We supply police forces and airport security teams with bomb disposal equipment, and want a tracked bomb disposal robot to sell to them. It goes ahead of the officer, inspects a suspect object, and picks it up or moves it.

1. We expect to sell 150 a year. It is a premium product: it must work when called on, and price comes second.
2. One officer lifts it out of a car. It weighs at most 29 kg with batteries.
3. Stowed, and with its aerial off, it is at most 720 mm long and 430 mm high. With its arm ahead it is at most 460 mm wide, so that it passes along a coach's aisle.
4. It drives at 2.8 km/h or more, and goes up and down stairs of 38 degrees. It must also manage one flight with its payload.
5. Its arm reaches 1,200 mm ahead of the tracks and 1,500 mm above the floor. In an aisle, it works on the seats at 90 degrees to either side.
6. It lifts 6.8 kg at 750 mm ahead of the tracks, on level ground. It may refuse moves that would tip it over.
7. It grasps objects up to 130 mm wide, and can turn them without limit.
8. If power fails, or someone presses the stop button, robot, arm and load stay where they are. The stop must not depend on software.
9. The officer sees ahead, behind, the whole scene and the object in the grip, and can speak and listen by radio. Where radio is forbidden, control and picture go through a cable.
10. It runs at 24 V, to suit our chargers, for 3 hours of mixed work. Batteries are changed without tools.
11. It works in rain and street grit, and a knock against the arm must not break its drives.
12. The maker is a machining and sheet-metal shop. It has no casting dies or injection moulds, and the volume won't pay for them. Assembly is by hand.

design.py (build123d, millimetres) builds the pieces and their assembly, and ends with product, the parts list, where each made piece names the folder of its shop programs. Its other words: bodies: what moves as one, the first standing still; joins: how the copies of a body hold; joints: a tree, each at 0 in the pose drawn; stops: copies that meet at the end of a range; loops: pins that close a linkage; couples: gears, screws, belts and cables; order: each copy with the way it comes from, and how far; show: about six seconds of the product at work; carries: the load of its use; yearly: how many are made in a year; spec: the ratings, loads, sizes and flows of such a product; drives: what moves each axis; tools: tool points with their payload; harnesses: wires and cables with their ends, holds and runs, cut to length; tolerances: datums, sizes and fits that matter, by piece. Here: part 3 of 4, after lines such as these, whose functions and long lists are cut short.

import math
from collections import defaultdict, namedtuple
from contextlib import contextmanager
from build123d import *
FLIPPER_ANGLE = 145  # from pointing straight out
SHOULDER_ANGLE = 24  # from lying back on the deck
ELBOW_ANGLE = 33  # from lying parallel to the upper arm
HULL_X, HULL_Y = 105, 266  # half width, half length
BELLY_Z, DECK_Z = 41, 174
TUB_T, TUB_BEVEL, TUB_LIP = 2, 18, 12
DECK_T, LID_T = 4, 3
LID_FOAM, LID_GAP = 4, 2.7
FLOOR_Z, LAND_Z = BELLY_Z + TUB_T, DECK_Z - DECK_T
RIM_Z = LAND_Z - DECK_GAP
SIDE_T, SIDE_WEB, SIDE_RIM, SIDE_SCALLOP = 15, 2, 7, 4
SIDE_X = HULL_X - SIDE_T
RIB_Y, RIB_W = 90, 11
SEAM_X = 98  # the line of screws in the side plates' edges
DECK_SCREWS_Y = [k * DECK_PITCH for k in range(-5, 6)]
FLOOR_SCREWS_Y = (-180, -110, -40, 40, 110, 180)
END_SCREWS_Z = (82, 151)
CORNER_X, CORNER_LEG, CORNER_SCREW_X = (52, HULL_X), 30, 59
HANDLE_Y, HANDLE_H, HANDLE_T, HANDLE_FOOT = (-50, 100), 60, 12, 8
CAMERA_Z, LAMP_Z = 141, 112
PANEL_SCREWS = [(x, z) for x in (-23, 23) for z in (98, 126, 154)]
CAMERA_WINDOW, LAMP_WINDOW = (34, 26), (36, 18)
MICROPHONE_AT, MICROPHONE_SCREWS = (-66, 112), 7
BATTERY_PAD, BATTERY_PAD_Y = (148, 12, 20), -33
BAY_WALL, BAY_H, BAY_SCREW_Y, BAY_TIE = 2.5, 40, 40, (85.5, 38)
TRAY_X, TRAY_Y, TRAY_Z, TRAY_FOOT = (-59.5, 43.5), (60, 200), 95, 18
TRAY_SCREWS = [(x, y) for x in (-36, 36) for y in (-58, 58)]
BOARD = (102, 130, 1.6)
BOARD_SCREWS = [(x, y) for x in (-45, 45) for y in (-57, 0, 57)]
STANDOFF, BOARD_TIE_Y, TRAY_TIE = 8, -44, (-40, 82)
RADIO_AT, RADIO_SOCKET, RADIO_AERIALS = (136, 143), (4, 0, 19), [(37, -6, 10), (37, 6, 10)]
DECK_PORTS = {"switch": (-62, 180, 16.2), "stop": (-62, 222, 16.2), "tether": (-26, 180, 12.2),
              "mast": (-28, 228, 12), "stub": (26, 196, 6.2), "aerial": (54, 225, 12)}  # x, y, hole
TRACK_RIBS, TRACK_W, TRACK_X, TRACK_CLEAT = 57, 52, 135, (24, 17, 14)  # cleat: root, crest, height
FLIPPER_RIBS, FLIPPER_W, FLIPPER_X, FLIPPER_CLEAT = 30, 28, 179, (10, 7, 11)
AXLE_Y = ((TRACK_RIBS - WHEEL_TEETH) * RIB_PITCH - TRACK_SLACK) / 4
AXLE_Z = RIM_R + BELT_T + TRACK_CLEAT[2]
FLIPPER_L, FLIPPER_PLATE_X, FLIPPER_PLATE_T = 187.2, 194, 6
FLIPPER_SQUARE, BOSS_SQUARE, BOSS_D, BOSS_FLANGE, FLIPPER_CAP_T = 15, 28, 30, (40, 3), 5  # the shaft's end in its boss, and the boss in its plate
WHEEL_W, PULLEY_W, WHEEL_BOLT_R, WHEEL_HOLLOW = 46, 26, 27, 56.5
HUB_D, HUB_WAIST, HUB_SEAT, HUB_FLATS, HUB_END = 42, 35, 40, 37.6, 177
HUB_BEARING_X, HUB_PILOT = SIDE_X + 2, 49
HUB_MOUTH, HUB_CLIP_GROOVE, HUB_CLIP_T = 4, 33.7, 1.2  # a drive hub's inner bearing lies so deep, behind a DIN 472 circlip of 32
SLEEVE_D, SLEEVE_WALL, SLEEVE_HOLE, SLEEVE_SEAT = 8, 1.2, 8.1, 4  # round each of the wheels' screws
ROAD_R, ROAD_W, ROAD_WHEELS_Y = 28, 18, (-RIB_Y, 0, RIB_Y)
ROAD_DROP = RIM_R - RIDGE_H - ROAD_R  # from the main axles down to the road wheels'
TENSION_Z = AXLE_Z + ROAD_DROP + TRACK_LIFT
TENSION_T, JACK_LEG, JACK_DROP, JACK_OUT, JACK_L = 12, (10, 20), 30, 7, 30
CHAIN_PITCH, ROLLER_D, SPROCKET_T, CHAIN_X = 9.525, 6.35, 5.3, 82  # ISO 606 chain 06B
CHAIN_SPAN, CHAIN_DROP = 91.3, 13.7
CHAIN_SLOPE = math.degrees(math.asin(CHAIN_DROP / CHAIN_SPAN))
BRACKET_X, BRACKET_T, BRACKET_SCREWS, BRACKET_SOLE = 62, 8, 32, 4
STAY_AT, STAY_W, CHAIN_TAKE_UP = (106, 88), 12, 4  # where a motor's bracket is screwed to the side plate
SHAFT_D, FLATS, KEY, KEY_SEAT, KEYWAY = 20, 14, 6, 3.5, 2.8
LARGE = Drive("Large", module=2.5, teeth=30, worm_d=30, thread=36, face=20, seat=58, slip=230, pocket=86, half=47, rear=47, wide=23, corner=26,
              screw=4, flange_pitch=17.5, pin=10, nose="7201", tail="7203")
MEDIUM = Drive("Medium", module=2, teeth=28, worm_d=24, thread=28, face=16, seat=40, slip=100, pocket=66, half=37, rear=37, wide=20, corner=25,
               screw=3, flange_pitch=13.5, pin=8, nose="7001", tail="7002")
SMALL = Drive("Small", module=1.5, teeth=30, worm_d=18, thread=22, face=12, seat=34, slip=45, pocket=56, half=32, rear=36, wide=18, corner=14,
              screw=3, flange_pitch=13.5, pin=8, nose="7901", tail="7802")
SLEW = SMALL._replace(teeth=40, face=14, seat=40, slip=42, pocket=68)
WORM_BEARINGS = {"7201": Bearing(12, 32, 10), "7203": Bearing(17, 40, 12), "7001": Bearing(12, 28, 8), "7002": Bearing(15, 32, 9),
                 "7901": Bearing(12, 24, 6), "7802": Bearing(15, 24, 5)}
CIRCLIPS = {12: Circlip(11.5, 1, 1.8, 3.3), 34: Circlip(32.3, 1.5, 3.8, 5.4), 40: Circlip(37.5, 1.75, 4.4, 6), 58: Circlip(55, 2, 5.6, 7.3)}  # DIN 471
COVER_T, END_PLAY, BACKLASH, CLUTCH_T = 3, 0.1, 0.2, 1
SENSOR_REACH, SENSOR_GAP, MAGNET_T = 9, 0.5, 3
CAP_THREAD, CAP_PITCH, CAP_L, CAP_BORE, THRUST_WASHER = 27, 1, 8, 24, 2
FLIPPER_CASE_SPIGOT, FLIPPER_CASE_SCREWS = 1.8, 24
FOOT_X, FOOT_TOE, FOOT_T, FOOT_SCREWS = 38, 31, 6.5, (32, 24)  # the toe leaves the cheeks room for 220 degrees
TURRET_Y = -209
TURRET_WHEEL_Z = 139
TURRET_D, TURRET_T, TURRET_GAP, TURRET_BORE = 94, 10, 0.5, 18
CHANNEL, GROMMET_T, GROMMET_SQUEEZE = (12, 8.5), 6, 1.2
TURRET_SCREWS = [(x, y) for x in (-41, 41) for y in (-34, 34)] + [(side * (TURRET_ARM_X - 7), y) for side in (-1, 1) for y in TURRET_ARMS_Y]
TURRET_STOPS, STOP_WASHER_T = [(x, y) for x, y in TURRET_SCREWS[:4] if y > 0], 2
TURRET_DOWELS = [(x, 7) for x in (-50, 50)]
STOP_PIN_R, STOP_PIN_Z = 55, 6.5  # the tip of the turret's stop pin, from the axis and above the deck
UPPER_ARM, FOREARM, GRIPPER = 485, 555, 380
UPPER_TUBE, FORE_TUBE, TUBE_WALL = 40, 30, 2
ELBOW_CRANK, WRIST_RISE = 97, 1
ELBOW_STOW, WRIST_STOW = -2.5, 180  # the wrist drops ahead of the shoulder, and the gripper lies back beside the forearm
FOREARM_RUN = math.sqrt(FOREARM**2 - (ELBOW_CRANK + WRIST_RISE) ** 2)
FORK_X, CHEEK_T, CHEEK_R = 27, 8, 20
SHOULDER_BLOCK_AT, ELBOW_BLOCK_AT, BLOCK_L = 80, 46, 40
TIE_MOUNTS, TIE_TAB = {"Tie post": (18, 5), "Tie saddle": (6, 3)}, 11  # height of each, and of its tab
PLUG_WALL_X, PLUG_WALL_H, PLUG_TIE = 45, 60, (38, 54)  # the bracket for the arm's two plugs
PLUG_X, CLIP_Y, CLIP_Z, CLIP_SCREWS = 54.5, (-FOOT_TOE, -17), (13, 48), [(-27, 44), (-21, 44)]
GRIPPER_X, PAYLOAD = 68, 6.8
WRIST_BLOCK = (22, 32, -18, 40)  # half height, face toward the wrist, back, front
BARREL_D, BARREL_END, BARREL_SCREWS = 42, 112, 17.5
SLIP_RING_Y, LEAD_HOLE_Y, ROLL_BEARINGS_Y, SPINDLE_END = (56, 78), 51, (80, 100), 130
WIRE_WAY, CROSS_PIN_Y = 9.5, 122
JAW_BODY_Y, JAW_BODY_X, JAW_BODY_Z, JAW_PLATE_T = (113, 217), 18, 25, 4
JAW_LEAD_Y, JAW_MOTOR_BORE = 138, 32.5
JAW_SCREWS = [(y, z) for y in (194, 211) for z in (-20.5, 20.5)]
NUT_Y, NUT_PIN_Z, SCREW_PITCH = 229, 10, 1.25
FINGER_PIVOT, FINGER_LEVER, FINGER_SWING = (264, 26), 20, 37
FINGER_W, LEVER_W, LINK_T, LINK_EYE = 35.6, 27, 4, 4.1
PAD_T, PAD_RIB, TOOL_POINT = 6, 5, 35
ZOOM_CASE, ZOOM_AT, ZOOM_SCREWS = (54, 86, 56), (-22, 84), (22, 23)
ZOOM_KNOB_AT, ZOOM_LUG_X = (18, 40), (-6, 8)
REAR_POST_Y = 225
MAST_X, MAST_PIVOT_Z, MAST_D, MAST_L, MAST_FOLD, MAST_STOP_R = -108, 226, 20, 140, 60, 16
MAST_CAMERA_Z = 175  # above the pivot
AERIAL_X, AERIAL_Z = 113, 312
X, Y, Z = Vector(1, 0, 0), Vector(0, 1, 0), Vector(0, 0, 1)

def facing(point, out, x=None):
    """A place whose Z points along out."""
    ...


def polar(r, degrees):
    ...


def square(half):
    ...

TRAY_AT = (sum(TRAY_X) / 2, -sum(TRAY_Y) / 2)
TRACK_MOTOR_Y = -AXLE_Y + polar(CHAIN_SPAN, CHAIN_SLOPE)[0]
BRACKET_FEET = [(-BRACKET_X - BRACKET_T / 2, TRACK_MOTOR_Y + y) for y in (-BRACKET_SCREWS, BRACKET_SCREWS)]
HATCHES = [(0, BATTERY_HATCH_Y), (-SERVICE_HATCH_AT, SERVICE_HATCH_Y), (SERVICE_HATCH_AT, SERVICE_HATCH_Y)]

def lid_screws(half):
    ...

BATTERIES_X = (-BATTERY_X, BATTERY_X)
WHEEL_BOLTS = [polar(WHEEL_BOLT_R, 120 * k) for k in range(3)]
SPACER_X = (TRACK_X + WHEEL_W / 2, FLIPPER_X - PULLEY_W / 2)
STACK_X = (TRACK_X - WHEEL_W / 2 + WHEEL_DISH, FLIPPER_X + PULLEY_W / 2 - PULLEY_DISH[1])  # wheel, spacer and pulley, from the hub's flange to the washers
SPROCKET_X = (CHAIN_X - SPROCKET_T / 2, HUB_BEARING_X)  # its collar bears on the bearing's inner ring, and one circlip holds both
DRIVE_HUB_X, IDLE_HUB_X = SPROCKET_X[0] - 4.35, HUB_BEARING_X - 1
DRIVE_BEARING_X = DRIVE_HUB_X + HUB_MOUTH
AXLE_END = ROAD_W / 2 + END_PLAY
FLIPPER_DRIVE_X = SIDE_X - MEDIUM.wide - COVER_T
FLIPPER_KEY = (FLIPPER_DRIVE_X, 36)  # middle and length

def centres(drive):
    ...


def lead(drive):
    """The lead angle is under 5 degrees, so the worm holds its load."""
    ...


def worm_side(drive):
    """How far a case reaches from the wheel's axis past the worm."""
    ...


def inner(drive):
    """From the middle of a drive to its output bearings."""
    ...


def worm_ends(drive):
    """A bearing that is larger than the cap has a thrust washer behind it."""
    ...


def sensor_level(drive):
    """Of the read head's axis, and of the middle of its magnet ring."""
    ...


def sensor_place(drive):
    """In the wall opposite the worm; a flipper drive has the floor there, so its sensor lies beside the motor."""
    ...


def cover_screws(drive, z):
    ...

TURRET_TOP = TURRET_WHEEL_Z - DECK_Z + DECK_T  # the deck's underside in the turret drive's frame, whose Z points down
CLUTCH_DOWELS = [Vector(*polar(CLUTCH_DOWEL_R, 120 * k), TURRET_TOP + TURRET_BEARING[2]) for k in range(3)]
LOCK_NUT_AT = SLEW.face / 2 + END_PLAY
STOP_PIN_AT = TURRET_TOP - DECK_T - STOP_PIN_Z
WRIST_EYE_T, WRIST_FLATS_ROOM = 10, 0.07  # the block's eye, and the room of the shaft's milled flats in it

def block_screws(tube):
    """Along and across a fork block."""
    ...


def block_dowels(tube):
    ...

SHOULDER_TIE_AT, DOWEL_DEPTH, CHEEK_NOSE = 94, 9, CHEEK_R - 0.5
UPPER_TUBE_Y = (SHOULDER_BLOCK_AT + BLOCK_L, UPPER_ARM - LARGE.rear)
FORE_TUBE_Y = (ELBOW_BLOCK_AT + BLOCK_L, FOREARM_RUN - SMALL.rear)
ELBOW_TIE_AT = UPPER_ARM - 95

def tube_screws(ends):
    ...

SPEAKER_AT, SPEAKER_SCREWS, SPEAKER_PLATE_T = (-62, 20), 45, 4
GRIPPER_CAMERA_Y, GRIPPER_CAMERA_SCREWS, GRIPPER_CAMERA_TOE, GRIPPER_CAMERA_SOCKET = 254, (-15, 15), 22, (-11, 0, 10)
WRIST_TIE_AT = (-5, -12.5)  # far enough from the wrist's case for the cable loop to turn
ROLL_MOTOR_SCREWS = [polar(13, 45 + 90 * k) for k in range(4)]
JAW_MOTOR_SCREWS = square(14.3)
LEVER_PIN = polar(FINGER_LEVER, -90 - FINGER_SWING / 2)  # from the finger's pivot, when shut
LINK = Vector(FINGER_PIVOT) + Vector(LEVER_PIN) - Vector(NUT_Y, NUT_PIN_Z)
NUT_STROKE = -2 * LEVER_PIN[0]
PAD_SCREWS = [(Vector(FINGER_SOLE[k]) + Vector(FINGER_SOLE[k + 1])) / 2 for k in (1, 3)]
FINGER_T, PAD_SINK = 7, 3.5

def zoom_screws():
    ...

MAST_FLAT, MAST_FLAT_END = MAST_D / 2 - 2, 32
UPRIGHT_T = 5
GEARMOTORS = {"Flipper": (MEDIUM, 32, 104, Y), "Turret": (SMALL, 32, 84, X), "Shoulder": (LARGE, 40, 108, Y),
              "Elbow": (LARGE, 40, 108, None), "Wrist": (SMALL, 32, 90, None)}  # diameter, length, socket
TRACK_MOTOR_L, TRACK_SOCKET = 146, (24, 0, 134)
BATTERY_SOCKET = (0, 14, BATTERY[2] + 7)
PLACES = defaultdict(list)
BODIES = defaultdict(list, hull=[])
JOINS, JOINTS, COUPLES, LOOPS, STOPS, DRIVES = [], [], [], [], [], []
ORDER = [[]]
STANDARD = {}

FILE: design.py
SCREW_NAMES = {"ISO4762": "Cap screw M", "ISO7380": "Button screw M", "ISO10642": "Countersunk screw M", "ISO4026": "Set screw M", "TAPPING": "Tapping screw "}


def spot(frame, *point):
    """A point of a frame, in the product's coordinates."""
    return (frame * Pos(*point)).position if point else frame.position


def way(frame, direction):
    return spot(frame, direction) - spot(frame)


def listed(vector):
    return [round(v, 4) + 0 for v in vector]


def copy_of(piece, place, body, **joins):
    PLACES[piece].append(place)
    name = f"{piece}-{len(PLACES[piece])}"
    BODIES[body].append(name)
    JOINS.extend([name, other, kind] for kind, other in joins.items() if other)
    return name


def step(names, place, comes):
    """comes: a direction or a list of moves in the frame of place, from where it sits outward; or a word, for bands and chains."""
    if isinstance(comes, str):
        how = {"in_place": comes}
    elif isinstance(comes, list):
        how = {"path": [listed(way(place, move)) for move in comes]}
    else:
        how = {"from": listed(way(place, comes.normalized())), "travel": round(comes.length) if comes.length > 1.5 else 120}
    ORDER[-1].append({"put": names, **(how if ORDER[-1] else {})})


def put(piece, place, body, comes=Z, **joins):
    name = copy_of(piece, place, body, **joins)
    step([name], place, comes)
    return name


def put_all(piece, frame, points, out, body, comes=Z * 30, **joins):
    places = [frame * facing(p, out) for p in points]
    step([copy_of(piece, place, body, **joins) for place in places], places[0], comes)


def screws(d, length, frame, points, out, body, standard="ISO7380"):
    piece = f"{SCREW_NAMES[standard]}{d}x{length}"
    STANDARD[piece] = f"{standard} {'M' * (standard != 'TAPPING')}{d}x{length}"
    put_all(piece, frame, points, out, body, Z * (length + 2))


def bearing(size, place, comes, shaft, housing):
    """shaft and housing: each ring's body, and the copy that it is pressed to; with None it slides on, and lies between shoulders."""
    rings = [copy_of(f"Bearing {size} {which}", place, body, press=seat) for which, (body, seat) in (("inner", shaft), ("outer", housing))]
    step(rings, place, comes)


@contextmanager
def group(name, comes, place=Location()):
    """What is put inside is built aside first."""
    ORDER.append([])
    yield
    steps = ORDER.pop()
    ORDER[-1].append({"group": name, "steps": steps})
    step([f"@{name}"], place, comes)


def hinge(name, on, moves, frame, axis=Z, **more):
    JOINTS.append({"name": name, "type": "hinge", "on": on, "moves": moves, "at": listed(spot(frame)), "axis": listed(way(frame, axis)), **more})


def shaft_end(frame, point, out, body, washer="Shaft washer"):
    put_all(washer, frame, [point], out, body)
    screws(6, 12, frame, [Vector(point) + out * 1.6], out, body)


def turned_to(frame, link):
    """The angle of a direction about a frame's Z."""
    return math.degrees(math.atan2(link.dot(way(frame, Y)), link.dot(way(frame, X))))


MOTORS, SENSORS = {}, {}


def worm_axis(drive, frame):
    return frame * facing((centres(drive), 0), Y, -X)


def nose_bearing(joint, drive, frame, on, worm_):
    """One that is larger than the cap goes in from the motor's side, before the wheel."""
    seat, washer = worm_axis(drive, frame) * Pos(0, 0, worm_ends(drive)[0]), WORM_BEARINGS[drive.nose].outside > CAP_BORE
    if washer:
        put(f"{drive.size} thrust washer", seat * Pos(0, 0, -THRUST_WASHER), on, Z * 100)
    bearing(drive.nose, seat, Z * (100 if washer else -30), (f"{joint} worm", worm_), (on, None))


def worm_copy(joint, drive, frame, angle):
    return copy_of(f"{drive.size} worm", worm_axis(drive, frame) * Rot(0, 0, -angle * drive.teeth), f"{joint} worm")


def worm_train(joint, drive, frame, on, case, worm_, wheel, motor, sense, **rating):
    """Worm, its second bearing, cap, gearmotor and angle sensor. sense is 1 if the joint turns about the frame's Z, else -1.
    That bearing is pressed onto the bare worm on the bench. As the worm goes in, a sleeve in the cap's open bore backs the first bearing's inner ring."""
    body, axis, turning = f"{joint} worm", worm_axis(drive, frame), PLACES[f"{drive.size} worm"][-1]
    with group(body, Z * 100, turning):
        step([worm_], turning, Z)
        bearing(drive.tail, axis * Pos(0, 0, worm_ends(drive)[1] - WORM_BEARINGS[drive.tail].width), Z * 30, (body, worm_), (on, None))
    ORDER[-1][-1].update(lead=round(lead(drive), 4), at=listed(spot(axis)))
    put("Worm cap", axis * facing((0, 0, -drive.half), -Z, X), on, Z * 30, glue=case)
    MOTORS[joint] = axis * Pos(0, 0, drive.rear)
    unit = [copy_of(f"{motor} gearmotor", MOTORS[joint], on), copy_of(f"{motor} gearmotor shaft", turning * Pos(0, 0, drive.rear), body)]
    step(unit, axis, Z * 70)
    screws(drive.screw, 4 * drive.screw - 4, MOTORS[joint], [(u, v, drive.screw) for u, v in square(drive.flange_pitch)], Z, on, "ISO4762")
    SENSORS[joint] = frame * facing(*sensor_place(drive), Z)
    put("Angle sensor", SENSORS[joint], on, Z * 30)
    hinge(body, on, body, axis)
    COUPLES.append({"follows": body, "drive": joint, "ratio": -sense * drive.teeth, "between": [worm_, wheel]})
    DRIVES.append({"joint": joint, "by": unit, **rating})  # the worm passes 41%


def worm_drive(joint, drive, frame, link, on, moves, name, carrier_piece, sense, **rating):
    """A whole drive, whose wheel's carrier has its X along the link. The magnet ring is on the carrier, so a slip of the clutch loses no angle."""
    size, angle = drive.size, turned_to(frame, link)
    output, face, shoulder = frame * Rot(0, 0, angle), drive.face / 2, inner(drive)
    case, lid_ = put(f"{name} case", frame, on), copy_of(f"{size} cover", frame, on)
    carrier, worm_ = copy_of(carrier_piece, output, moves), worm_copy(joint, drive, frame, angle)
    nose_bearing(joint, drive, frame, on, worm_)
    bearing("6806", frame * Pos(0, 0, -shoulder - 7), Z * 60, (moves, carrier), (on, case))
    with group(f"{joint} wheel", Z * 80, frame):
        step([carrier], frame, Z)
        clutch = put(f"{size} clutch ring", output * Pos(0, 0, 2 - face + END_PLAY / 2), moves, Z * -60, snap=carrier)
        wheel = put(f"{size} wheel", output, moves, Z * -60, press=clutch)
        put(f"Circlip {drive.seat}", output * Pos(0, 0, -face - CIRCLIPS[drive.seat].thick - END_PLAY / 2), moves, Z * -50, snap=carrier)
        put(f"{size} magnet ring", output * Pos(0, 0, sensor_level(drive) - MAGNET_T / 2), moves, Z * 30, glue=carrier)
    bearing("6806", frame * Pos(0, 0, shoulder), Z * 30, (moves, carrier), (on, lid_))
    step([lid_], frame, Z * 30)
    screws(drive.screw, 2 * drive.screw + 2, frame, cover_screws(drive, drive.wide + COVER_T), Z, on, "ISO10642")
    for out, seat in ((Z, lid_), (-Z, case)):
        put("Lip seal 30", frame * facing(out * (shoulder + 7), out), on, Z * 35, press=seat)
    worm_train(joint, drive, frame, on, case, worm_, wheel, name, sense, **rating)


def keyed_shaft(piece, place, body, key_at, key_length, travel):
    with group(f"{body} shaft", Z * travel, place):
        shaft = put(piece, place, body)
        put(f"Key 6x6x{key_length}", place * Pos(SHAFT_D / 2 - KEY_SEAT, 0, key_at), body, X * 20, press=shaft)


GROUND = Location()
DECK = Pos(0, 0, DECK_Z)
ENDS = {"front": GROUND, "rear": Rot(0, 0, 180)}  # the tail is the nose turned round
SIDES = {"front": {-1: "left", 1: "right"}, "rear": {-1: "right", 1: "left"}}  # as seen from ahead
NOSE = facing((0, TUB_T - HULL_Y), Y, -X)

RADIO = facing((HULL_X - SIDE_WEB, *RADIO_AT), -X, Y)
TURRET = facing((0, TURRET_Y, TURRET_WHEEL_Z), -Z, -X)
FOOT = Pos(0, TURRET_Y, DECK_Z + TURRET_GAP + TURRET_T)
SHOULDER = FOOT * Pos(0, 0, worm_side(LARGE))
UPPER = SHOULDER * Rot(SHOULDER_ANGLE, 0, 0)
FORE = UPPER * Pos(0, UPPER_ARM) * Rot(0, 0, 180) * Rot(ELBOW_ANGLE, 0, 0)
WRIST = FORE * Pos(0, FOREARM_RUN, ELBOW_CRANK + WRIST_RISE)
HAND = WRIST * Pos(-GRIPPER_X, 0)
ZOOM = HAND * Pos(ZOOM_AT[0], 0, ZOOM_AT[1])
MAST = Pos(MAST_X, REAR_POST_Y, MAST_PIVOT_Z)
SIDE_PLATES, HUBS, PULLEYS = {}, {}, {}


def corner(end, side):
    """On an axle, with Z outward from the middle of the hull and X along the flipper."""
    return ENDS[end] * facing((0, -AXLE_Y, AXLE_Z), side * X, Vector(0, *polar(1, 180 - FLIPPER_ANGLE)))


def build_hull():
    tub = put("Tub", Rot(0, 0, 90), "hull")
    put_all("Clinch nut", NOSE, [(x, END_SCREWS_Z[1]) for x in (-CORNER_SCREW_X, CORNER_SCREW_X)], Z, "hull", press=tub)
    for end, frame in ENDS.items():
        SIDE_PLATES[SIDES[end][1]] = put("Side plate", frame * facing((SIDE_X, 0), X, Y), "hull", Z * 40, glue=tub)  # bedded in sealant, as are cameras, lamps and microphone
        screws(4, 10, frame, [(SEAM_X, y, BELLY_Z) for y in FLOOR_SCREWS_Y], -Z, "hull")
    for end, frame in ENDS.items():
        wall = frame * NOSE
        screws(4, 10, wall, [(x, z, -TUB_T) for x in (-SEAM_X, SEAM_X) for z in END_SCREWS_Z[:1 if end == "front" else 2]], -Z, "hull")
        put("Drive camera", wall * Pos(0, CAMERA_Z), "hull", Z * 40, glue=tub)
        put("Lamp", wall * Pos(0, LAMP_Z), "hull", Z * 40, glue=tub)
        put("Camera holder", wall, "hull", Z * 40)
        screws(3, 10, wall, [(x, z, -TUB_T) for x, z in PANEL_SCREWS], -Z, "hull")
    microphone = NOSE * Pos(-MICROPHONE_AT[0], MICROPHONE_AT[1])
    put("Microphone", microphone, "hull", Z * 40, glue=tub)
    screws(3, 8, microphone, [(0, v, -TUB_T) for v in (-MICROPHONE_SCREWS, MICROPHONE_SCREWS)], -Z, "hull")


def build_hub(end, side):
    hand, frame = SIDES[end][side], corner(end, side)
    body, plate = f"{hand} {end} hub", SIDE_PLATES[hand]
    place, start = frame * Rot(0, 0, 60), DRIVE_BEARING_X if side < 0 else IDLE_HUB_X
    shaft = (f"{end} flippers", None)
    hub_ = copy_of("Drive hub" if side < 0 else "Idle hub", place, body)
    bearing("6808", frame * Pos(0, 0, HUB_BEARING_X), Z * 30, (body, hub_), ("hull", plate))
    put("Lip seal 42", frame * Pos(0, 0, HULL_X - 4.5), "hull", Z * 30, press=plate)
    with group(body, Z * 130, place):
        step([hub_], place, Z)
        put("Seal sleeve", place, body, Z * -50, press=hub_)
        bearing("6804", frame * Pos(0, 0, start), Z * -30, shaft, (body, hub_))
        if side < 0:  # an idle hub's is shut in by the flipper drive
            put("Circlip 32", place * Pos(0, 0, start - HUB_CLIP_T - END_PLAY / 2), body, Z * -30, snap=hub_)
        put("Lip seal 20", frame * Pos(0, 0, HUB_END - 12), body, Z * 30, press=hub_)
        bearing("6804", frame * Pos(0, 0, HUB_END - 7), Z * 30, shaft, (body, hub_))
    HUBS[end, hand] = place
    hinge(f"{hand} track" if side < 0 else f"{hand} idler", "hull", body, Pos(spot(frame, 0, 0, TRACK_X)), X)


def build_track_drive(end):
    hand, frame = SIDES[end][-1], ENDS[end]
    body, rotor = f"{hand} {end} hub", f"{hand} motor"
    place, hub_ = PLACES["Drive hub"][-1], f"Drive hub-{len(PLACES['Drive hub'])}"
    big = put("Hub sprocket", place * Pos(0, 0, CHAIN_X), body, [way(place.inverse() * frame, move) for move in (X * 20, Y * 25, Z * 150)])
    put("Circlip 40", place * Pos(0, 0, SPROCKET_X[0] - 1.8), body, Z * -30, snap=hub_)
    chain = frame * facing((-CHAIN_X, -AXLE_Y, AXLE_Z), -X, Y) * Rot(0, 0, CHAIN_SLOPE)
    motor = MOTORS[f"{hand} track"] = frame * facing((-BRACKET_X, TRACK_MOTOR_Y, AXLE_Z - CHAIN_DROP), X, Y)
    with group(f"{hand} track drive", [X * 4.5, Z * 150], frame):
        put("Motor bracket", motor * Pos(0, 0, -BRACKET_T), "hull")
        for point in BRACKET_FEET:
            put("Square nut M4", frame * Pos(*point, FLOOR_Z + BRACKET_SOLE), "hull", X * 20)
        unit = [copy_of("Track gearmotor", motor, "hull"), copy_of("Track gearmotor shaft", motor * Rot(0, 0, -CHAIN_SLOPE), rotor)]
        step(unit, motor, Z * 50)
        screws(4, 16, motor, [(u, v, -BRACKET_T) for u, v in square(LARGE.flange_pitch)], -Z, "hull")
        small = put("Motor sprocket", chain * Pos(CHAIN_SPAN, 0), rotor, Z * 30)
        screws(4, 6, chain, [(CHAIN_SPAN - 11, 0, 7)], -X, rotor, "ISO4026")
    screws(4, 10, frame, [(*p, BELLY_Z) for p in BRACKET_FEET], -Z, "hull")
    stay = Vector(-HULL_X, -STAY_AT[0], STAY_AT[1])
    put_all("Sealing washer", frame, [stay], -X, "hull")  # it laps the stay's slot by 2.7 at either end of the travel
    screws(5, 25, frame, [stay - X * 2], -X, "hull")
    hinge(rotor, "hull", rotor, Pos(spot(motor)), X)
    COUPLES.append({"follows": rotor, "drive": f"{hand} track", "between": [small, big], "belt": put("Chain", chain, "hull", "opened")})
    DRIVES.append({"joint": f"{hand} track", "by": unit, "rated": 8.6, "peak": 15, "speed": 770, "brake": True})


def build_drives():
    for end, frame in ENDS.items():
        joint = f"{end} flippers"
        build_hub(end, -1)
        build_track_drive(end)
        drive = frame * facing((FLIPPER_DRIVE_X, -AXLE_Y, AXLE_Z), -X, Z)
        with group(f"{end} flipper drive", [X * -3, Y * 10, Z * 150], frame):
            worm_drive(joint, MEDIUM, drive, way(corner(end, 1), X), "hull", joint, "Flipper", "Flipper hub", 1, rated=55, peak=67, speed=19)
        screws(5, 20, frame, [(HULL_X, u - AXLE_Y, AXLE_Z + v) for u, v in square(FLIPPER_CASE_SCREWS)], X, "hull")
        keyed_shaft("Flipper shaft", corner(end, 1), joint, *FLIPPER_KEY, 330)
        build_hub(end, 1)
        hinge(joint, "hull", joint, drive, range=[-50 - FLIPPER_ANGLE, 160 - FLIPPER_ANGLE])


def corded_belt(piece, cord_piece, place, body):
    with group(f"{piece.lower()} {len(PLACES[piece]) + 1}", "wound"):
        cords = put(cord_piece, place, body)
        return put(piece, place, body, overmould=cords)


def idler_wheel(piece, place, width, on, body, comes):
    """A wheel with its two bearings, slid onto its axle."""
    wheel = copy_of(piece, place, body)
    with group(body, comes, place):
        step([wheel], place, Z)
        bearing("6801", place * Pos(0, 0, -width / 2), Z * -20, (on, None), (body, wheel))
        bearing("6801", place * Pos(0, 0, width / 2 - 5), Z * 20, (on, None), (body, wheel))
    hinge(body, on, body, Pos(spot(place)), X)
    return wheel


def road_wheel(body, axle, place, screw_length):
    put(axle, place, "hull", Z * 40)
    wheel = idler_wheel("Road wheel", place, ROAD_W, "hull", body, Z * 40)
    put_all("Shaft washer", place, [(0, 0, AXLE_END)], Z, "hull")
    screws(6, screw_length, place, [(0, 0, AXLE_END + 1.6)], Z, "hull", "ISO4762")
    return wheel


def build_road_wheels(hand, frame):
    """The road wheels of one side and its tensioner; gives each wheel by its body."""
    wall, run = (frame * facing((x, 0), X, Y) for x in (HULL_X, TRACK_X))
    arm, jack = wall * Pos(-RIB_Y, TENSION_Z), Vector(0, -JACK_DROP, JACK_OUT)
    put("Dowel 6x20", arm * Pos(0, -JACK_DROP, -9.5), "hull", Z * 30, press=SIDE_PLATES[hand])
    with group(f"{hand} tension arm", Z * 40, arm):
        put("Tension arm", arm, "hull")
        put_all("Nut M5", arm, [jack + X * JACK_LEG[1]], X, "hull", Z * 10)
        screws(5, JACK_L, arm, [jack + X * (3 + JACK_L)], X, "hull", "ISO4762")
    put_all("Shaft washer", arm, [(0, 0, TENSION_T)], Z, "hull")
    screws(6, 22, arm, [(0, 0, TENSION_T + 1.6)], Z, "hull")
    wheels = {f"{hand} road wheel {n}": ("Road axle", run * Pos(y, AXLE_Z - ROAD_DROP), 50) for n, y in enumerate(ROAD_WHEELS_Y, 1)}
    wheels[f"{hand} tension wheel"] = ("Tension axle", run * Pos(0, TENSION_Z), 40)
    return {body: road_wheel(body, *mount) for body, mount in wheels.items()}


def build_tracks():
    for side, hand, driven, idle in ((-1, "left", "front", "rear"), (1, "right", "rear", "front")):
        road_wheels = build_road_wheels(hand, ENDS[idle])
        with group(f"{hand} track", X * side * 100):
            wheels = [copy_of("Track wheel", HUBS[end, hand] * Pos(0, 0, TRACK_X), f"{hand} {end} hub") for end in (idle, driven)]
            step(wheels, GROUND, Z)
            track = corded_belt("Track", "Track cord", facing((side * TRACK_X, -AXLE_Y, AXLE_Z), X, Y), "hull")  # an endless belt, laid round the loose wheels
        COUPLES.append({"follows": f"{hand} idler", "drive": f"{hand} track", "between": wheels, "belt": track})
        COUPLES.extend({"follows": body, "drive": f"{hand} track", "between": [wheel, wheels[1]], "belt": track} for body, wheel in road_wheels.items())
        for end in ENDS:
            place, body = HUBS[end, hand], f"{hand} {end} hub"
            put("Wheel spacer", place * Pos(0, 0, SPACER_X[0]), body, Z * 60)
            PULLEYS[end, hand] = put("Flipper pulley", place * Pos(0, 0, FLIPPER_X), body, Z * 60)
            points = [Vector(*p, STACK_X[1]) for p in WHEEL_BOLTS]
            put_all("Wheel sleeve", place, [(*p, STACK_X[0] - SLEEVE_SEAT) for p in WHEEL_BOLTS], Z, body, Z * 70)
            put_all("Wheel washer", place, points, Z, body)
            screws(5, 65, place, [p + Z * 1.2 for p in points], Z, body, "ISO4762")


def build_flipper(end, side):
    hand, frame, body = SIDES[end][side], corner(end, side), f"{end} flippers"
    tip, wheel_body, face = frame * Pos(FLIPPER_L, 0, FLIPPER_X), f"{hand} {end} tip", FLIPPER_PLATE_X + FLIPPER_PLATE_T
    put("Shim ring", frame * Pos(0, 0, HUB_END), body, Z * 30)
    with group(f"{hand} {end} flipper", Z * 60, frame):
        axle = put("Tip axle", tip, body)
        wheel = idler_wheel("Tip wheel", tip, PULLEY_W, body, wheel_body, Z * -40)
        put("Circlip 12", tip * Pos(0, 0, -PULLEY_W / 2 - 1.05), body, Z * -20, snap=axle)
        plate = put("Flipper plate", frame * Pos(0, 0, FLIPPER_PLATE_X), body, Z * 20)
        put("Flipper boss", frame, body, Z * -30, press=plate)
        put_all("Shaft washer", frame, [(FLIPPER_L, 0, face)], Z, body)
        screws(6, 16, frame, [(FLIPPER_L, 0, face + 1.6)], Z, body)
    put("Flipper cap", frame * Pos(0, 0, face), body, Z * 30)
    screws(6, 16, frame, [(0, 0, face + FLIPPER_CAP_T)], Z, body, "ISO10642")
    COUPLES.append({"follows": wheel_body, "drive": f"{hand} track" if side < 0 else f"{hand} idler", "between": [wheel, PULLEYS[end, hand]],
                    "belt": corded_belt("Flipper belt", "Flipper cord", frame * Pos(0, 0, FLIPPER_X), body)})  # endless, laid on before the tip axle is screwed fast


def build_electrics():
    for frame, board in zip(ENDS.values(), ("Arm board", "Main board")):
        at, top = frame * Pos(*TRAY_AT), TRAY_Z - TUB_T + STANDOFF
        with group(board.lower(), Z * 150):
            tray = put("Board tray", at * facing((0, 0, FLOOR_Z), Z, Y), "hull")
            put_all("Clinch nut", at, [(x, y, FLOOR_Z + TUB_T) for x, y in TRAY_SCREWS], Z, "hull", Z * 10, press=tray)
            put_all("Standoff", at, [(x, y, TRAY_Z - TUB_T) for x, y in BOARD_SCREWS], Z, "hull", Z * -12, press=tray)
            put(board, at * Pos(0, 0, top), "hull", Z * 30)
            screws(3, 6, at, [(x, y, top + BOARD[2]) for x, y in BOARD_SCREWS], Z, "hull")
        screws(4, 8, at, [(x, y, BELLY_Z) for x, y in TRAY_SCREWS], -Z, "hull")
    put("Radio", RADIO, "hull", Z * 40, glue=SIDE_PLATES["right"])  # on heat-conducting tape
    put("Battery bay", Pos(0, 0, FLOOR_Z), "hull", Z * 150)
    screws(4.2, 9.5, GROUND, [(0, y, BELLY_Z) for y in (-BAY_SCREW_Y, BAY_SCREW_Y)], -Z, "hull", "TAPPING")


def port(name):
    return DECK * Pos(*DECK_PORTS[name][:2])


def build_deck():
    put("Deck gasket", Pos(0, 0, RIM_Z), "hull", Z * 150)
    with group("deck", Z * 150):
        deck, case = put("Deck", DECK, "hull"), copy_of("Turret case", TURRET, "hull")
        put_all("Lid nut", DECK, [(x, at + y) for at, half in HATCHES for x, y in lid_screws(half)], Z, "hull", press=deck)
        put("Lip seal 65", TURRET * Pos(0, 0, TURRET_TOP - DECK_T), "hull", Z * -20, press=deck)
        spindle = put("Turret spindle", TURRET, "turret", -Z)
        put_all("Dowel 5x10", TURRET, [p - Z * 5.7 for p in CLUTCH_DOWELS], Z, "turret", press=spindle)
        put("Dowel 5x20", TURRET * facing((0, -STOP_PIN_R, STOP_PIN_AT), Y), "turret", Z * -30, press=spindle)
        bearing("four-point", TURRET * Pos(0, 0, TURRET_TOP), Z * 70, ("turret", None), ("hull", None))
        spacer = put("Turret spacer", TURRET, "turret")
        put("Turret magnet ring", TURRET * Pos(0, 0, sensor_level(SLEW) - MAGNET_T / 2), "turret", glue=spacer)
        clutch = put("Turret clutch ring", TURRET * Pos(0, 0, 2 - SLEW.face / 2 + END_PLAY / 2), "turret", snap=spacer)
        wheel = put("Turret wheel", TURRET, "turret", press=clutch)
        put("Lock nut", TURRET * Pos(0, 0, LOCK_NUT_AT), "turret")
        with group("turret case", Z * 70, TURRET):
            step([case], TURRET, Z)
            put("Lip seal 25", TURRET * Pos(0, 0, 15), "hull", -Z, press=case)
            put_all("Dowel 5x10", TURRET, [(x, y, TURRET_TOP + 6.5) for x, y in TURRET_DOWELS], -Z, "hull", press=case)
            worm_ = worm_copy("turret", SLEW, TURRET, 0)
            nose_bearing("turret", SLEW, TURRET, "hull", worm_)
        screws(6, 12, DECK, [(x, TURRET_Y + y) for x, y in TURRET_SCREWS if (x, y) not in TURRET_STOPS], Z, "hull")
        stops = [Vector(x, TURRET_Y + y) for x, y in TURRET_STOPS]
        put_all("Stop washer", DECK, stops, Z, "hull")
        screws(6, 14, DECK, [p + Z * STOP_WASHER_T for p in stops], Z, "hull", "ISO4762")
        worm_train("turret", SLEW, TURRET, "hull", case, worm_, wheel, "Turret", -1, rated=26, peak=33, speed=20)
        for piece, name in (("Main switch", "switch"), ("Stop button", "stop"), ("Tether socket", "tether"), ("Stub aerial", "stub")):
            put(piece, port(name), "hull", Z * 40)
            put(f"Panel nut M{int(DECK_PORTS[name][2])}", port(name) * facing((0, 0, -DECK_T), -Z), "hull", Z * 30)
        for name in ("mast", "aerial"):
            put("Gland", port(name), "hull", Z * 30)
    hinge("turret", "hull", "turret", FOOT, range=[-100, 100], after={"shoulder": 40})  # the arm is raised over mast and aerial before it slews
    shared = (DECK_SCREWS_Y[0], *HANDLE_Y, *DECK_SCREWS_Y[-2:])
    screws(4, 12, DECK, [(x, y) for x in (-SEAM_X, SEAM_X) for y in DECK_SCREWS_Y if y not in shared], Z, "hull")
    for side in (-1, 1):
        put("Corner bracket", DECK * facing((side * sum(CORNER_X) / 2, -HULL_Y), Z, Y), "hull", Z * 60)
        screws(4, 12, DECK, [(side * SEAM_X, DECK_SCREWS_Y[0], TUB_T)], Z, "hull")
        screws(4, 6, DECK, [(side * CORNER_SCREW_X, DECK_SCREWS_Y[0], TUB_T)], Z, "hull")
        screws(4, 12, GROUND, [(side * SEAM_X, -HULL_Y - TUB_T, END_SCREWS_Z[1])], -Y, "hull")
        screws(4, 8, GROUND, [(side * CORNER_SCREW_X, -HULL_Y - TUB_T, END_SCREWS_Z[1])], -Y, "hull")
        put("Handle", DECK * facing((side * SEAM_X, sum(HANDLE_Y) / 2), X, Y), "hull", Y * 80)
        screws(4, 20, DECK, [(side * SEAM_X, y, HANDLE_FOOT) for y in HANDLE_Y], Z, "hull")


def build_fork(name, frame, body, tube, block_at, rise):
    """Cheeks and block at the root of a link. Dowels carry the joint's moment from one to the other."""
    shaft, place = frame * facing((0, 0), X, Y), frame * facing((0, block_at, rise), X, -Z)
    outside = FORK_X + CHEEK_T
    for side in (1, -1):
        put(f"{name} cheek", shaft * Pos(0, 0, FORK_X if side > 0 else -outside), body, Z * side * 30)
        shaft_end(frame, (side * outside, 0), side * X, body, "Wide washer")
        if side > 0:
            with group(f"{body} block", Z * -60, place):
                block = put(f"{name} block", place, body)
                for out in (Z, -Z):
                    put_all("Dowel 6x16", place, [Vector(x, y) + out * (FORK_X - DOWEL_DEPTH + 0.5) for y, x in block_dowels(tube)], out, body, press=block)
        screws(6, 20, place, [(x, y, side * outside) for y, x in block_screws(tube)], side * Z, body)


def tube_joint(frame, tube, places, body):
    for side in (-1, 1):
        screws(5, 8, frame, [(side * tube / 2, y) for y in places], side * X, body)


TIES = {}


def tie_point(name, piece, place, body):
    height, tab = TIE_MOUNTS[piece]
    TIES[name] = (put(piece, place, body, Z * 30), place * Pos(0, 0, height))
    screws(4, tab + 5, place, [(TIE_TAB, 0, tab)], Z, body)


def build_arm():
    put("Turret grommet", FOOT * facing((LARGE.wide - GROMMET_T, 0, -CHANNEL[1] / 2), X, Y), "turret", Y * 20, glue="Turret spindle-1")
    with group("shoulder drive", Z * 60):
        drive = SHOULDER * facing((0, 0), X, -Z)
        worm_drive("shoulder", LARGE, drive, way(UPPER, Y), "turret", "upper arm", "Shoulder", "Joint shaft", 1, rated=153, peak=185, speed=10)
    plate = FOOT * Pos(0, 0, FOOT_T)
    put("Speaker plate", plate, "turret", X * -60)
    with group("plug bracket", X * 60):
        put("Plug bracket", plate, "turret")
        put("Plug clip", plate, "turret", X * 20)
        screws(2.9, 9.5, plate, [(PLUG_WALL_X - TUB_T, *p) for p in CLIP_SCREWS], -X, "turret", "TAPPING")
    for side, over, length in ((-1, SPEAKER_PLATE_T, 20), (1, TUB_T, 18)):
        screws(6, length, plate, [(side * FOOT_SCREWS[0], y, over) for y in (-FOOT_SCREWS[1], FOOT_SCREWS[1])], Z, "turret")
    build_fork("Shoulder", UPPER, "upper arm", UPPER_TUBE, SHOULDER_BLOCK_AT, 0)
    screws(4, 8, UPPER, [(side * (FORK_X + CHEEK_T / 2), -CHEEK_NOSE) for side in (-1, 1)], -Y, "upper arm")
    put("Speaker", plate * Pos(*SPEAKER_AT, SPEAKER_PLATE_T), "turret", X * -60)
    screws(4, 8, plate * Pos(*SPEAKER_AT, SPEAKER_PLATE_T + 4), [(0, -SPEAKER_SCREWS), (0, SPEAKER_SCREWS)], Z, "turret")
    tie_point("shoulder", "Tie saddle", UPPER * facing((FORK_X + CHEEK_T, SHOULDER_TIE_AT), X, Y), "upper arm")
    JOINS.append([put("Upper arm tube", UPPER, "upper arm", Y * 60, glue="Shoulder block-1"), "Elbow case-1", "glue"])
    tube_joint(UPPER, UPPER_TUBE, tube_screws(UPPER_TUBE_Y)[:2], "upper arm")
    with group("elbow drive", Y * 160, UPPER):
        drive = UPPER * facing((0, UPPER_ARM), X, Z)
        worm_drive("elbow", LARGE, drive, way(FORE, Y), "upper arm", "forearm", "Elbow", "Joint shaft", -1, rated=92, peak=112, speed=15)
    tube_joint(UPPER, UPPER_TUBE, tube_screws(UPPER_TUBE_Y)[2:], "upper arm")
    tie_point("elbow", "Tie post", UPPER * facing((-UPPER_TUBE / 2, ELBOW_TIE_AT), -X, -Y), "upper arm")
    build_fork("Elbow", FORE, "forearm", FORE_TUBE, ELBOW_BLOCK_AT, ELBOW_CRANK)
    tube = FORE * Pos(0, 0, ELBOW_CRANK)
    tie_point("forearm", "Tie saddle", tube * facing((FORK_X + CHEEK_T, ELBOW_BLOCK_AT + BLOCK_L / 2, -TIE_TAB), X, Z), "forearm")
    JOINS.append([put("Forearm tube", tube, "forearm", Y * 60, glue="Elbow block-1"), "Wrist case-1", "glue"])
    tube_joint(tube, FORE_TUBE, tube_screws(FORE_TUBE_Y)[:2], "forearm")
    with group("wrist drive", Y * 160, FORE):
        worm_drive("wrist", SMALL, WRIST * facing((0, 0), X, Z), way(HAND, Y), "forearm", "wrist", "Wrist", "Wrist shaft", 1, rated=28, peak=37, speed=25)
    tube_joint(tube, FORE_TUBE, tube_screws(FORE_TUBE_Y)[2:], "forearm")
    hinge("shoulder", "turret", "upper arm", UPPER, X, range=[-SHOULDER_ANGLE, 220 - SHOULDER_ANGLE])
    hinge("elbow", "upper arm", "forearm", FORE, X, range=[ELBOW_STOW - ELBOW_ANGLE, 270 - ELBOW_ANGLE])
    hinge("wrist", "forearm", "wrist", WRIST, X, range=[-100, WRIST_STOW])


def build_finger(which, frame, nut, plate):
    body, links = f"{which} finger", f"{which} links"
    pivot = frame * facing((0, *FINGER_PIVOT), X, Y)
    link = frame * facing((0, NUT_Y, NUT_PIN_Z), X, Vector(0, LINK.X, LINK.Y))
    with group(body, Y * 60, pivot):
        finger = put("Finger", pivot, body)
        put("Dowel 4x35", pivot * Pos(*LEVER_PIN, -17.5), body, Z * 40, press=finger)
        for side in (-1, 1):
            put("Jaw link", link * Pos(0, 0, side * (FINGER_W + LEVER_W) / 4), links, Z * side * 20)
        put("Finger pad", pivot, body, Y * -20, glue=finger)
        screws(3, 8, pivot, [p - Y * (PAD_T - PAD_SINK) for p in PAD_SCREWS], -Y, body)
    put("Dowel 6x45", pivot * Pos(0, 0, -22.5), "gripper", Z * 50, press=plate)
    put("Dowel 4x45", link * Pos(0, 0, -22.5), "jaw nut", Z * 50, press=nut)
    hinge("jaws" if which == "upper" else body, "gripper", body, pivot, range=[0, FINGER_SWING])
    hinge(links, body, links, pivot * Pos(*LEVER_PIN))
    LOOPS.append({"between": [links, "jaw nut"], "at": listed(spot(link)), "axis": listed(way(link, Z))})


def build_jaws():
    housing = put("Jaw body", HAND, "gripper")
    put("Lead bush", HAND * facing((-JAW_BODY_X - 2.5, JAW_LEAD_Y), X), "gripper", Z * -20, press=housing)
    motor = MOTORS["jaws"] = HAND * facing((0, JAW_BODY_Y[1]), -Y, X)
    unit = [copy_of("Jaw gearmotor", motor, "gripper"), copy_of("Jaw screw", motor, "jaw screw")]
    step(unit, motor, Z * -90)
    screws(3, 10, motor, [(*p, -3) for p in JAW_MOTOR_SCREWS], -Z, "gripper")
    nut = put("Jaw nut", HAND * facing((0, NUT_Y), X, Y), "jaw nut", X * 40)
    for turn in (180, 0):
        place = HAND * Rot(0, turn, 0) * facing((JAW_BODY_X, 0), X, Y)
        plate = put("Jaw plate", place, "gripper", Z * 20)
        screws(4, 12, place, [(*p, JAW_PLATE_T) for p in JAW_SCREWS], Z, "gripper")
    JOINTS.append({"name": "jaw nut", "type": "slide", "on": "gripper", "moves": "jaw nut", "at": listed(spot(HAND, 0, NUT_Y)),
                   "axis": listed(way(HAND, Y)), "range": [0, round(NUT_STROKE, 1)]})
    build_finger("upper", HAND, nut, plate)
    build_finger("lower", HAND * Rot(0, 180, 0), nut, plate)
    hinge("jaw screw", "gripper", "jaw screw", motor)
    COUPLES.append({"follows": "jaw screw", "drive": "jaw nut", "ratio": 360 / SCREW_PITCH, "between": [unit[1], nut]})
    DRIVES.append({"joint": "jaws", "by": unit, "rated": 22, "peak": 25, "speed": 9})  # both fingers together: 135 N at the pads, 150 at the current limit


def build_gripper():
    half, face, _, front = WRIST_BLOCK
    along = HAND * facing((0, 0), Y, X)
    block = put("Wrist block", HAND, "wrist", X * -40)
    shaft_end(HAND, (face - WRIST_EYE_T, 0), -X, "wrist")
    put("Blanking plug", HAND * facing((-half, 0), -X), "wrist", Z * 20, press=block)
    tie_point("wrist", "Tie saddle", HAND * facing((*WRIST_TIE_AT, -half), -Z, -X), "wrist")
    with group("roll drive", Y * 100, HAND):
        barrel, spindle = put("Roll barrel", HAND, "wrist"), copy_of("Roll spindle", along, "gripper")
        motor = MOTORS["roll"] = HAND * facing((0, front - 3), -Y, X)
        unit = [copy_of("Roll gearmotor", motor, "wrist"), copy_of("Roll gearmotor shaft", motor, "gripper")]
        step(unit, motor, Z * 30)
        screws(3, 10, motor, [(*p, -5) for p in ROLL_MOTOR_SCREWS], -Z, "wrist")
        slip_ring = along * Pos(0, 0, SLIP_RING_Y[0])
        step([copy_of("Slip ring stator", slip_ring, "wrist", glue=barrel), copy_of("Slip ring rotor", slip_ring, "gripper", glue=spindle)], along, Z * 80)
        with group("roll spindle", Z * 90, along):  # its bearings are pressed on first, so no force goes through the slip ring
            step([spindle], along, Z)
            for y, side in zip(ROLL_BEARINGS_Y, (-1, 1)):
                bearing("6805", along * Pos(0, 0, y), Z * side * 50, ("gripper", spindle), ("wrist", None))
        put("Circlip 37", along * Pos(0, 0, ROLL_BEARINGS_Y[1] + 7.05), "wrist", Z * 40, snap=barrel)
        put("Lead bush", HAND * facing((-BARREL_D / 2 - 1.5, LEAD_HOLE_Y), X), "wrist", Z * -20, press=barrel)
    screws(4, 16, HAND, [(x, front + 6, z) for x, z in square(BARREL_SCREWS)], Y, "wrist", "ISO4762")
    hinge("gripper roll", "wrist", "gripper", HAND, Y)
    DRIVES.append({"joint": "gripper roll", "by": unit, "rated": 5, "peak": 7.5, "speed": 60})
    with group("jaws", Y * 40, HAND):
        build_jaws()
    put("Dowel 5x35", HAND * facing((17.5, CROSS_PIN_Y), -X), "gripper", Z * 40, press=spindle)
    eye = HAND * facing((-JAW_BODY_X - JAW_PLATE_T, GRIPPER_CAMERA_Y), -X, Y)
    put("Gripper camera", eye, "gripper", Z * 30)
    screws(3, 6, eye, [(0, v, 3) for v in GRIPPER_CAMERA_SCREWS], Z, "gripper")
    with group("zoom camera", X * -60, HAND):
        case = put("Zoom case", ZOOM, "wrist")
        put("Zoom camera", ZOOM, "wrist", Y * 100, glue=case)
        screws(3, 8, ZOOM, [(x, 0, 8) for x in (-12, 12)], -Y, "wrist")
        bezel = ZOOM * facing((0, ZOOM_CASE[1]), Y, -X)
        with group("zoom bezel", Z * 20, bezel):
            front_plate = put("Zoom bezel", bezel, "wrist", glue=case)
            put("Zoom window", bezel * Pos(0, -2), "wrist", Z * -20, glue=front_plate)
            put("Light bar", bezel * Pos(0, 21.5), "wrist", Z * -20, glue=front_plate)
        screws(2.9, 9.5, bezel, [(*p, 3) for p in zoom_screws()], Z, "wrist", "TAPPING")
    put("Clamp knob", HAND * facing((ZOOM_LUG_X[0] - 12, *ZOOM_KNOB_AT), -X), "wrist", Z * 30)


def build_masts():
    put("Aerial bracket", DECK * Pos(0, REAR_POST_Y), "hull", Y * 80)
    bracket = put("Mast bracket", DECK * Pos(0, REAR_POST_Y), "hull", Y * 80)
    screws(4, 16, DECK, [(x, y, UPRIGHT_T) for x in (-SEAM_X, SEAM_X) for y in DECK_SCREWS_Y[-2:]], Z, "hull")
    aerial = Pos(AERIAL_X, REAR_POST_Y, AERIAL_Z)
    put("Aerial", aerial, "hull", Z * 60)
    put("Panel nut M12", aerial * facing((0, 0, -UPRIGHT_T), -Z), "hull", [Z * 50, Y * 40])
    head, cheek = MAST * Pos(0, 0, MAST_CAMERA_Z), MAST * facing((-MAST_FLAT - UPRIGHT_T, 0), -X)
    with group("mast", X * 30):
        mast = put("Mast", MAST, "mast")
        pin = put("Dowel 6x20", MAST * facing((-MAST_FLAT - UPRIGHT_T, 0, -MAST_STOP_R), X), "mast", Z * -30, press=mast)
        put("Mast yoke", head, "mast", Z * 30)
        screws(4, 12, MAST, [(-13, 0, MAST_L - 9)], -X, "mast")
        put("Mast camera", head, "mast", Z * 50)
        for side in (-1, 1):
            screws(4, 10, head, [(side * 25, 0)], side * X, "mast")
    washer = put("Shaft washer", cheek, "mast", Z * 20)
    put("Clamp knob", cheek * Pos(0, 0, 1.6), "mast", Z * 30)
    hinge("mast", "hull", "mast", MAST, X, range=[0, MAST_FOLD], holds_by=[washer, bracket])  # the knob's clamp holds 4 N m, and slips in a rollover
    STOPS.extend({"joint": "mast", "at": angle, "between": [pin, bracket]} for angle in (0, MAST_FOLD))


def build_lids():
    for x in BATTERIES_X:
        put("Battery", Pos(x, 0, FLOOR_Z + BAY_WALL), "hull", Z * 200)
    for at, half in HATCHES[::-1]:
        kind, place = "Service" if at else "Battery", DECK * Pos(0, at, LID_GAP)
        comes = [Z * 5, Y * -at, Z * 60] if at < 0 else Z * 60 if at else [Z * 6.5, Y * 16, Z * 54]
        with group(f"lid at {at}", comes):
            cover_ = put(f"{kind} lid", place, "hull")
            put(f"{kind} gasket", place * Pos(0, 0, -LID_FOAM), "hull", Z * -20, glue=cover_)
            if not at:
                put("Battery pad", place * facing((0, BATTERY_PAD_Y), -Y, X), "hull", Y * -20, glue=cover_)
        points = [(*p, LID_T) for p in lid_screws(half)]
        if at:
            screws(4, 8, place, points, Z, "hull")
        else:
            put_all("Thumb screw", place, points, Z, "hull", Z * 12)


build_hull()
build_drives()
build_electrics()
build_tracks()
for end_ in ENDS:
    for side_ in (-1, 1):
        build_flipper(end_, side_)
build_deck()

build_arm()
build_gripper()
build_masts()
build_lids()


# ---------------------------------------------------------------- wiring
#
# Rails   VMOT_FRONT  the left pack, through its 15 A fuse and 30 A relay, for the arm board's drives; 10.2 A (peak 16.7)
#         VMOT_REAR   the right pack likewise, for the main board's drives. The packs are never in parallel
#         +24V_LOGIC  the fuller pack, through a diode, a 3 A fuse and the main switch; 2 A
#         RUN         +24V_LOGIC through the stop button; 0.6 A. It feeds both relays' coils, both track brakes and the large drivers' enable, so the
#                     button stops the robot without its controllers. These then hold relays and brakes off until the operator resets them
#         PRECHARGE   RUN through a switch and a 50 mA resettable fuse. It is on for 0.5 s before the relays close, and they stay open if a rail doesn't rise.
#                     With both off, 2k2 bleed each motor rail to half in 1.4 s, so a rail that stays up shows a welded contact
#         +12V        a converter on each board, for cameras, lamps, radio and speaker; 1.2 A each. Every camera's cable has a fast fuse of its own:
#                     0.5 A for MAST_FEED, GRIPPER_FEED and ZOOM_FEED, and 0.75 A for CAMERA_FEED, a drive camera with its lamp
#         +5V         a converter from +24V_LOGIC on each board, for sensors and encoders; 0.2 A. +3V3 for the controllers and the tilt sensor comes from it
# Returns AUDIO_RETURN is grounded only in the radio, and VIDEO_RETURN only on the arm board, so no motor current flows in them
# Loads   track motors 7.3 A (peak 13), with encoders and brakes: a BTN8982 pair behind 12 A, and a low-side switch behind 1 A, on each board; "track" harnesses
#         flipper motors 3 A (3.7) and their sensors: a DRV8874 behind 4 A on each board; "flippers" harnesses
#         turret motor 1.5 A (1.9) and sensor: a DRV8871 behind 3 A on the arm board; "Turret"
#         shoulder 4.4 A (5.3) and elbow 3.9 A (4.7): BTN8982 pairs behind 5 A; wrist 2 A (2.7), roll 0.5 A (0.8) and jaws 1.2 A (1.4): DRV8871 behind
#         3, 1 and 2 A; with their sensors, the speaker and both hand cameras in "Turret loom" and "Arm", and on through the slip ring in "Jaws" and
#         "Gripper camera". The payload at full stretch asks 3.7 and 3.4 A
#         light bar 0.05 A: the zoom camera's lamp output; "Light bar". The controllers run either the tracks or the arm.

def axis_pins(name):
    return ["+5V", f"{name}_ANGLE", "GND", f"{name}_A", None, f"{name}_B"]


MOTOR_RAILS = {"Arm board": "VMOT_FRONT", "Main board": "VMOT_REAR"}
SHARED_SOCKETS = {
    "track": ["+5V", "TRACK_PHASE1", "TRACK_PHASE2", "GND", "TRACK_A", "BRAKE_FEED", "BRAKE", "TRACK_B"],
    "flippers": axis_pins("FLIPPERS"),
    "camera": ["CAMERA_FEED", "DRIVE_VIDEO", "GND", "CAMERA_FEED", "LAMP"],
    "motor bus": ["GND", MOTOR_RAILS["Arm board"]],
    "data bus": ["+24V_LOGIC", "GND", "CANH", "CANL", "RUN", "TALK", "LISTEN", "AUDIO_RETURN", "ARM_VIDEO", "VIDEO_RETURN"],
}
SOCKETS = {  # J1, J2 and so on, each with the nets of its pins
    "Arm board": {**SHARED_SOCKETS, **{name: axis_pins(name.upper()) for name in ("turret", "shoulder", "elbow", "wrist")},
                  "roll": ["+5V", "ROLL_PHASE1", "GND", "ROLL_A", "ROLL_PHASE2", "ROLL_B"],
                  "jaws": [None, None, None, "JAWS_A", None, "JAWS_B"],
                  "hand cameras": ["GRIPPER_FEED", "GRIPPER_VIDEO", "GND", "ZOOM_FEED", "ZOOM_VIDEO", "GND", "ZOOM_CONTROL", "SPEAKER", "GND"],
                  "microphone": ["MICROPHONE", "GND"]},
    "Main board": {**SHARED_SOCKETS, "left pack": ["GND", "LEFT_PACK"], "right pack": ["GND", "RIGHT_PACK"], "switch": ["SWITCH", "+24V_LOGIC"], "stop": ["+24V_LOGIC", "RUN"],
                   "radio": ["+12V", "GND", "RADIO_TX", "RADIO_RX", "RADIO_VIDEO", "TALK", "LISTEN", "AUDIO_RETURN"],
                   "tether": ["CANH", "CANL", "GND", "TETHER_VIDEO"],
                   "mast": ["MAST_FEED", "MAST_VIDEO", "GND"]},
}
HARNESSES = []
FINE = "AWG28 PTFE"
PLUG_EXITS = {"Flipper": -Z, "Turret": Z, "Shoulder": -Z}
DECK_WAYS = {"switch": [145, Vector(8, 135, 152), Vector(-28, 164, 155)], "stop": [105, Vector(-42, 190, 140)], "tether": [70, Vector(0, 170, 140)]}


def plug(board, name):
    return {"board": f"{board}-1", "ref": f"J{list(SOCKETS[board]).index(name) + 1}", "keyed": f"sleeve marked {name}"}


def lead_end(copy, by, frame, at, out, **ways):
    return {"on": copy, "by": by, "at": listed(spot(frame, at)), **{word: listed(way(frame, v)) for word, v in {"out": out, **ways}.items()}}


def hold(frame, at, along, **by):
    return {**by, "at": listed(spot(frame, at)), "along": listed(way(frame, along))}


def on_mount(name, bundle):
    mount, frame = TIES[name]
    return hold(frame, (0, 0, bundle / 2), X, tie=mount)


def run(*via, cover=None):
    """Ends, holds, free lengths and guiding points in turn."""
    via = [listed(v) if isinstance(v, Vector) else v for v in via]
    return {"via": via, "cover": cover} if cover else via


def wires(board, name, to, size, amps, *leads):
    """From a board's socket to one end; each lead is (pin here, pin there, colour)."""
    return [[SOCKETS[board][name][pin - 1], f"{name}.{pin}", f"{to}.{other}", f"{size} {colour}", amps] for pin, other, colour in leads]


def camera_cable(board, name, to, first, cores=3, d=1.8, there=1):
    colours = ("red", "yellow", "black", "white")[:cores]
    return {"kind": f"{cores}x0.08 screened robot cable", "d": d, "from": name, "to": to,
            "cores": [[SOCKETS[board][name][first + k - 1], str(first + k), str(there + k), colour, 0.25] for k, colour in enumerate(colours)]}


def motor_wires(board, name, to, size, amps):
    return wires(board, name, to, size, amps, (4, 1, "red"), (6, 2, "black"))


def axis_wires(board, name, size, amps):
    return motor_wires(board, name, f"{name} motor", size, amps) + wires(board, name, f"{name} sensor", FINE, 0.02, (1, 1, "orange"), (2, 2, "green"), (3, 3, "black"))


def axis_ends(name, joint, motor, number=1):
    """The gearmotor's plug and the angle sensor's leads."""
    _, d, length, side = GEARMOTORS[motor]
    at, ways = ((0, 0, length + 5), {"out": Z}) if side is None else (side * (d / 2 + 3) + Z * (length - 7), {"out": side, "exit": PLUG_EXITS[motor]})
    return {f"{name} motor": lead_end(f"{motor} gearmotor-{number}", "M8 4", MOTORS[joint], at, **ways),
            f"{name} sensor": lead_end(f"Angle sensor-{list(SENSORS).index(joint) + 1}", "lead", SENSORS[joint], (0, 4, 5.5), Y, row=X)}


def harness(name, after, ends, runs, holds=None, **conductors):
    HARNESSES.append({"name": name, "after": after, "ends": ends, "holds": holds or {}, "runs": runs, **conductors})


def wire_end_of_hull(end, board, n):
    frame, hand, after = ENDS[end], SIDES[end][-1], "Battery bay-1"
    harness(f"{hand.title()} track", after,
            {"track": plug(board, "track"), "motor": lead_end(f"Track gearmotor-{n}", "Mini-Fit 2x4", MOTORS[f"{hand} track"], TRACK_SOCKET, X, row=Z)},
            [run("track", 135, spot(frame, 34, -73, 141), spot(frame, 62, -72, 112), spot(frame, 71, -78, 76), "motor", cover="ties")],
            wires=wires(board, "track", "motor", "AWG16 silicone", 7.3, (5, 5, "red"), (8, 8, "black"))
            + wires(board, "track", "motor", "AWG26 silicone", 0.25, *[(k, k, c) for k, c in zip((1, 2, 3, 4, 6, 7), ("orange", "green", "white", "black", "brown", "blue"))]))
    harness(f"{end.title()} flippers", after, {"flippers": plug(board, "flippers"), **axis_ends("flippers", f"{end} flippers", "Flipper", n)},
            [run("flippers", 90, spot(frame, 24, -150, 136), "flippers motor", cover="twisted"),
             run("flippers", 80, spot(frame, 30, -174, 128), spot(frame, 47, -178, 104), "flippers sensor")], wires=axis_wires(board, "flippers", "AWG22 silicone", 3))
    ends = {"camera": plug(board, "camera"), "eye": lead_end(f"Drive camera-{n}", "lead", frame * NOSE, (1.3 - CAMERA_WINDOW[0] / 2, CAMERA_Z, 10), -X, row=Y),
            "lamp": lead_end(f"Lamp-{n}", "lead", frame * NOSE, (1.3 - LAMP_WINDOW[0] / 2, LAMP_Z, 10), -X, row=Y)}
    harness(f"{end.title()} camera", after, ends,
            [run("camera", 70, spot(frame, 40, -180, 128), "case", 65, spot(frame, 38, -248, 136), "eye"), run("case", 62, spot(frame, 38, -248, 115), "lamp")],
            {"case": hold(frame, (FLIPPER_DRIVE_X - MEDIUM.wide - 1.5, -215, 126), Y, by="tape", on=f"Flipper case-{n}")},
            cables=[camera_cable(board, "camera", "eye", 1)], wires=wires(board, "camera", "lamp", FINE, 0.25, (4, 1, "red"), (5, 2, "blue")))


def wire_bus(name, end, bundle, lengths, crest, **conductors):
    """From the board at one end of the hull, down a side plate's rib and along the battery bay to the other board."""
    frame, (first, last) = ENDS[end], (name, "front")[::1 if end == "rear" else -1]
    holds = {lug: hold(frame, (BAY_TIE[0], y, FLOOR_Z + BAY_H + bundle / 2), Y, tie="Battery bay-1") for lug, y in (("near", -BAY_TIE[1]), ("far", BAY_TIE[1]))}
    holds["plate"] = hold(frame, (SIDE_X - bundle / 2, -RIB_Y, 145), Z, by="tape", on=SIDE_PLATES[SIDES[end][1]])
    harness(name.capitalize(), "Battery bay-1", {name: plug("Main board", name), "front": plug("Arm board", name)},
            [run(first, lengths[0], spot(frame, crest), "plate", 94, "near", 2 * BAY_TIE[1] + 2, "far", lengths[1], spot(frame, 80, 64, 98), spot(frame, 52, 68, 130), last, cover="twisted")],
            holds, **conductors)


def wire_hull():
    for n, (end, board) in enumerate(zip(ENDS, SOCKETS), 1):
        wire_end_of_hull(end, board, n)
    harness("Microphone", "Battery bay-1", {"microphone": plug("Arm board", "microphone"), "capsule": lead_end("Microphone-1", "lead", PLACES["Microphone"][0], (0, 0, 8), Z, row=X)},
            [run("microphone", 105, Vector(-60, -174, 119), Vector(-66, -210, 113), "capsule", cover="twisted")],
            wires=wires("Arm board", "microphone", "capsule", FINE, 0.01, (1, 1, "white"), (2, 2, "black")))
    wire_bus("motor bus", "rear", 5.8, (120, 115), (40, -112, 152), wires=wires("Main board", "motor bus", "front", "AWG16 silicone", 10.2, (1, 1, "black"), (2, 2, "red")))
    video = {"kind": "2x0.08 screened cable", "d": 2, "from": "data bus", "to": "front", "cores": [["ARM_VIDEO", "9", "9", "white", 0.02], ["VIDEO_RETURN", "10", "10", "black", 0.02]]}
    colours = list(enumerate(("red", "black", "yellow", "green", "orange", "blue", "grey", "brown"), 1))
    amps = (0.7, 1.4, 0.05, 0.05, 0.7, 0.01, 0.01, 0.01)  # GND lies beside the motors' return, and takes an eighth of its current
    wire_bus("data bus", "front", 4, (149, 110), (52, -82, 152), cables=[video],
             wires=[wire for k, c in colours for wire in wires("Main board", "data bus", "front", "AWG24 PTFE" if amps[k - 1] > 0.1 else "AWG26 PTFE", amps[k - 1], (k, k, c))])
    harness("Radio", "Battery bay-1", {"radio": plug("Main board", "radio"), "module": lead_end("Radio-1", "JST GH 8", RADIO, RADIO_SOCKET, Z, row=X)},
            [run("radio", 55, Vector(60, 140, 136), "module")], wires=wires("Main board", "radio", "module", "AWG26 PTFE", 0.5, *[(k, k, c) for k, c in colours]))
    for n, (name, length) in enumerate((("left pack", 120), ("right pack", 110)), 1):  # short enough to stay clear of the hatch's edge
        pack = {**lead_end(f"Battery-{n}", "XT60", PLACES["Battery"][n - 1], BATTERY_SOCKET, Y, row=X), "keyed": f"sleeve marked {name}"}
        harness(name.capitalize(), f"Battery-{n}", {name: plug("Main board", name), "pack": pack},
                [run(name, length, Vector(BATTERIES_X[n - 1] / 2, 78, 158), "pack")], wires=wires("Main board", name, "pack", "AWG14 silicone", 12, (1, 1, "black"), (2, 2, "red")))
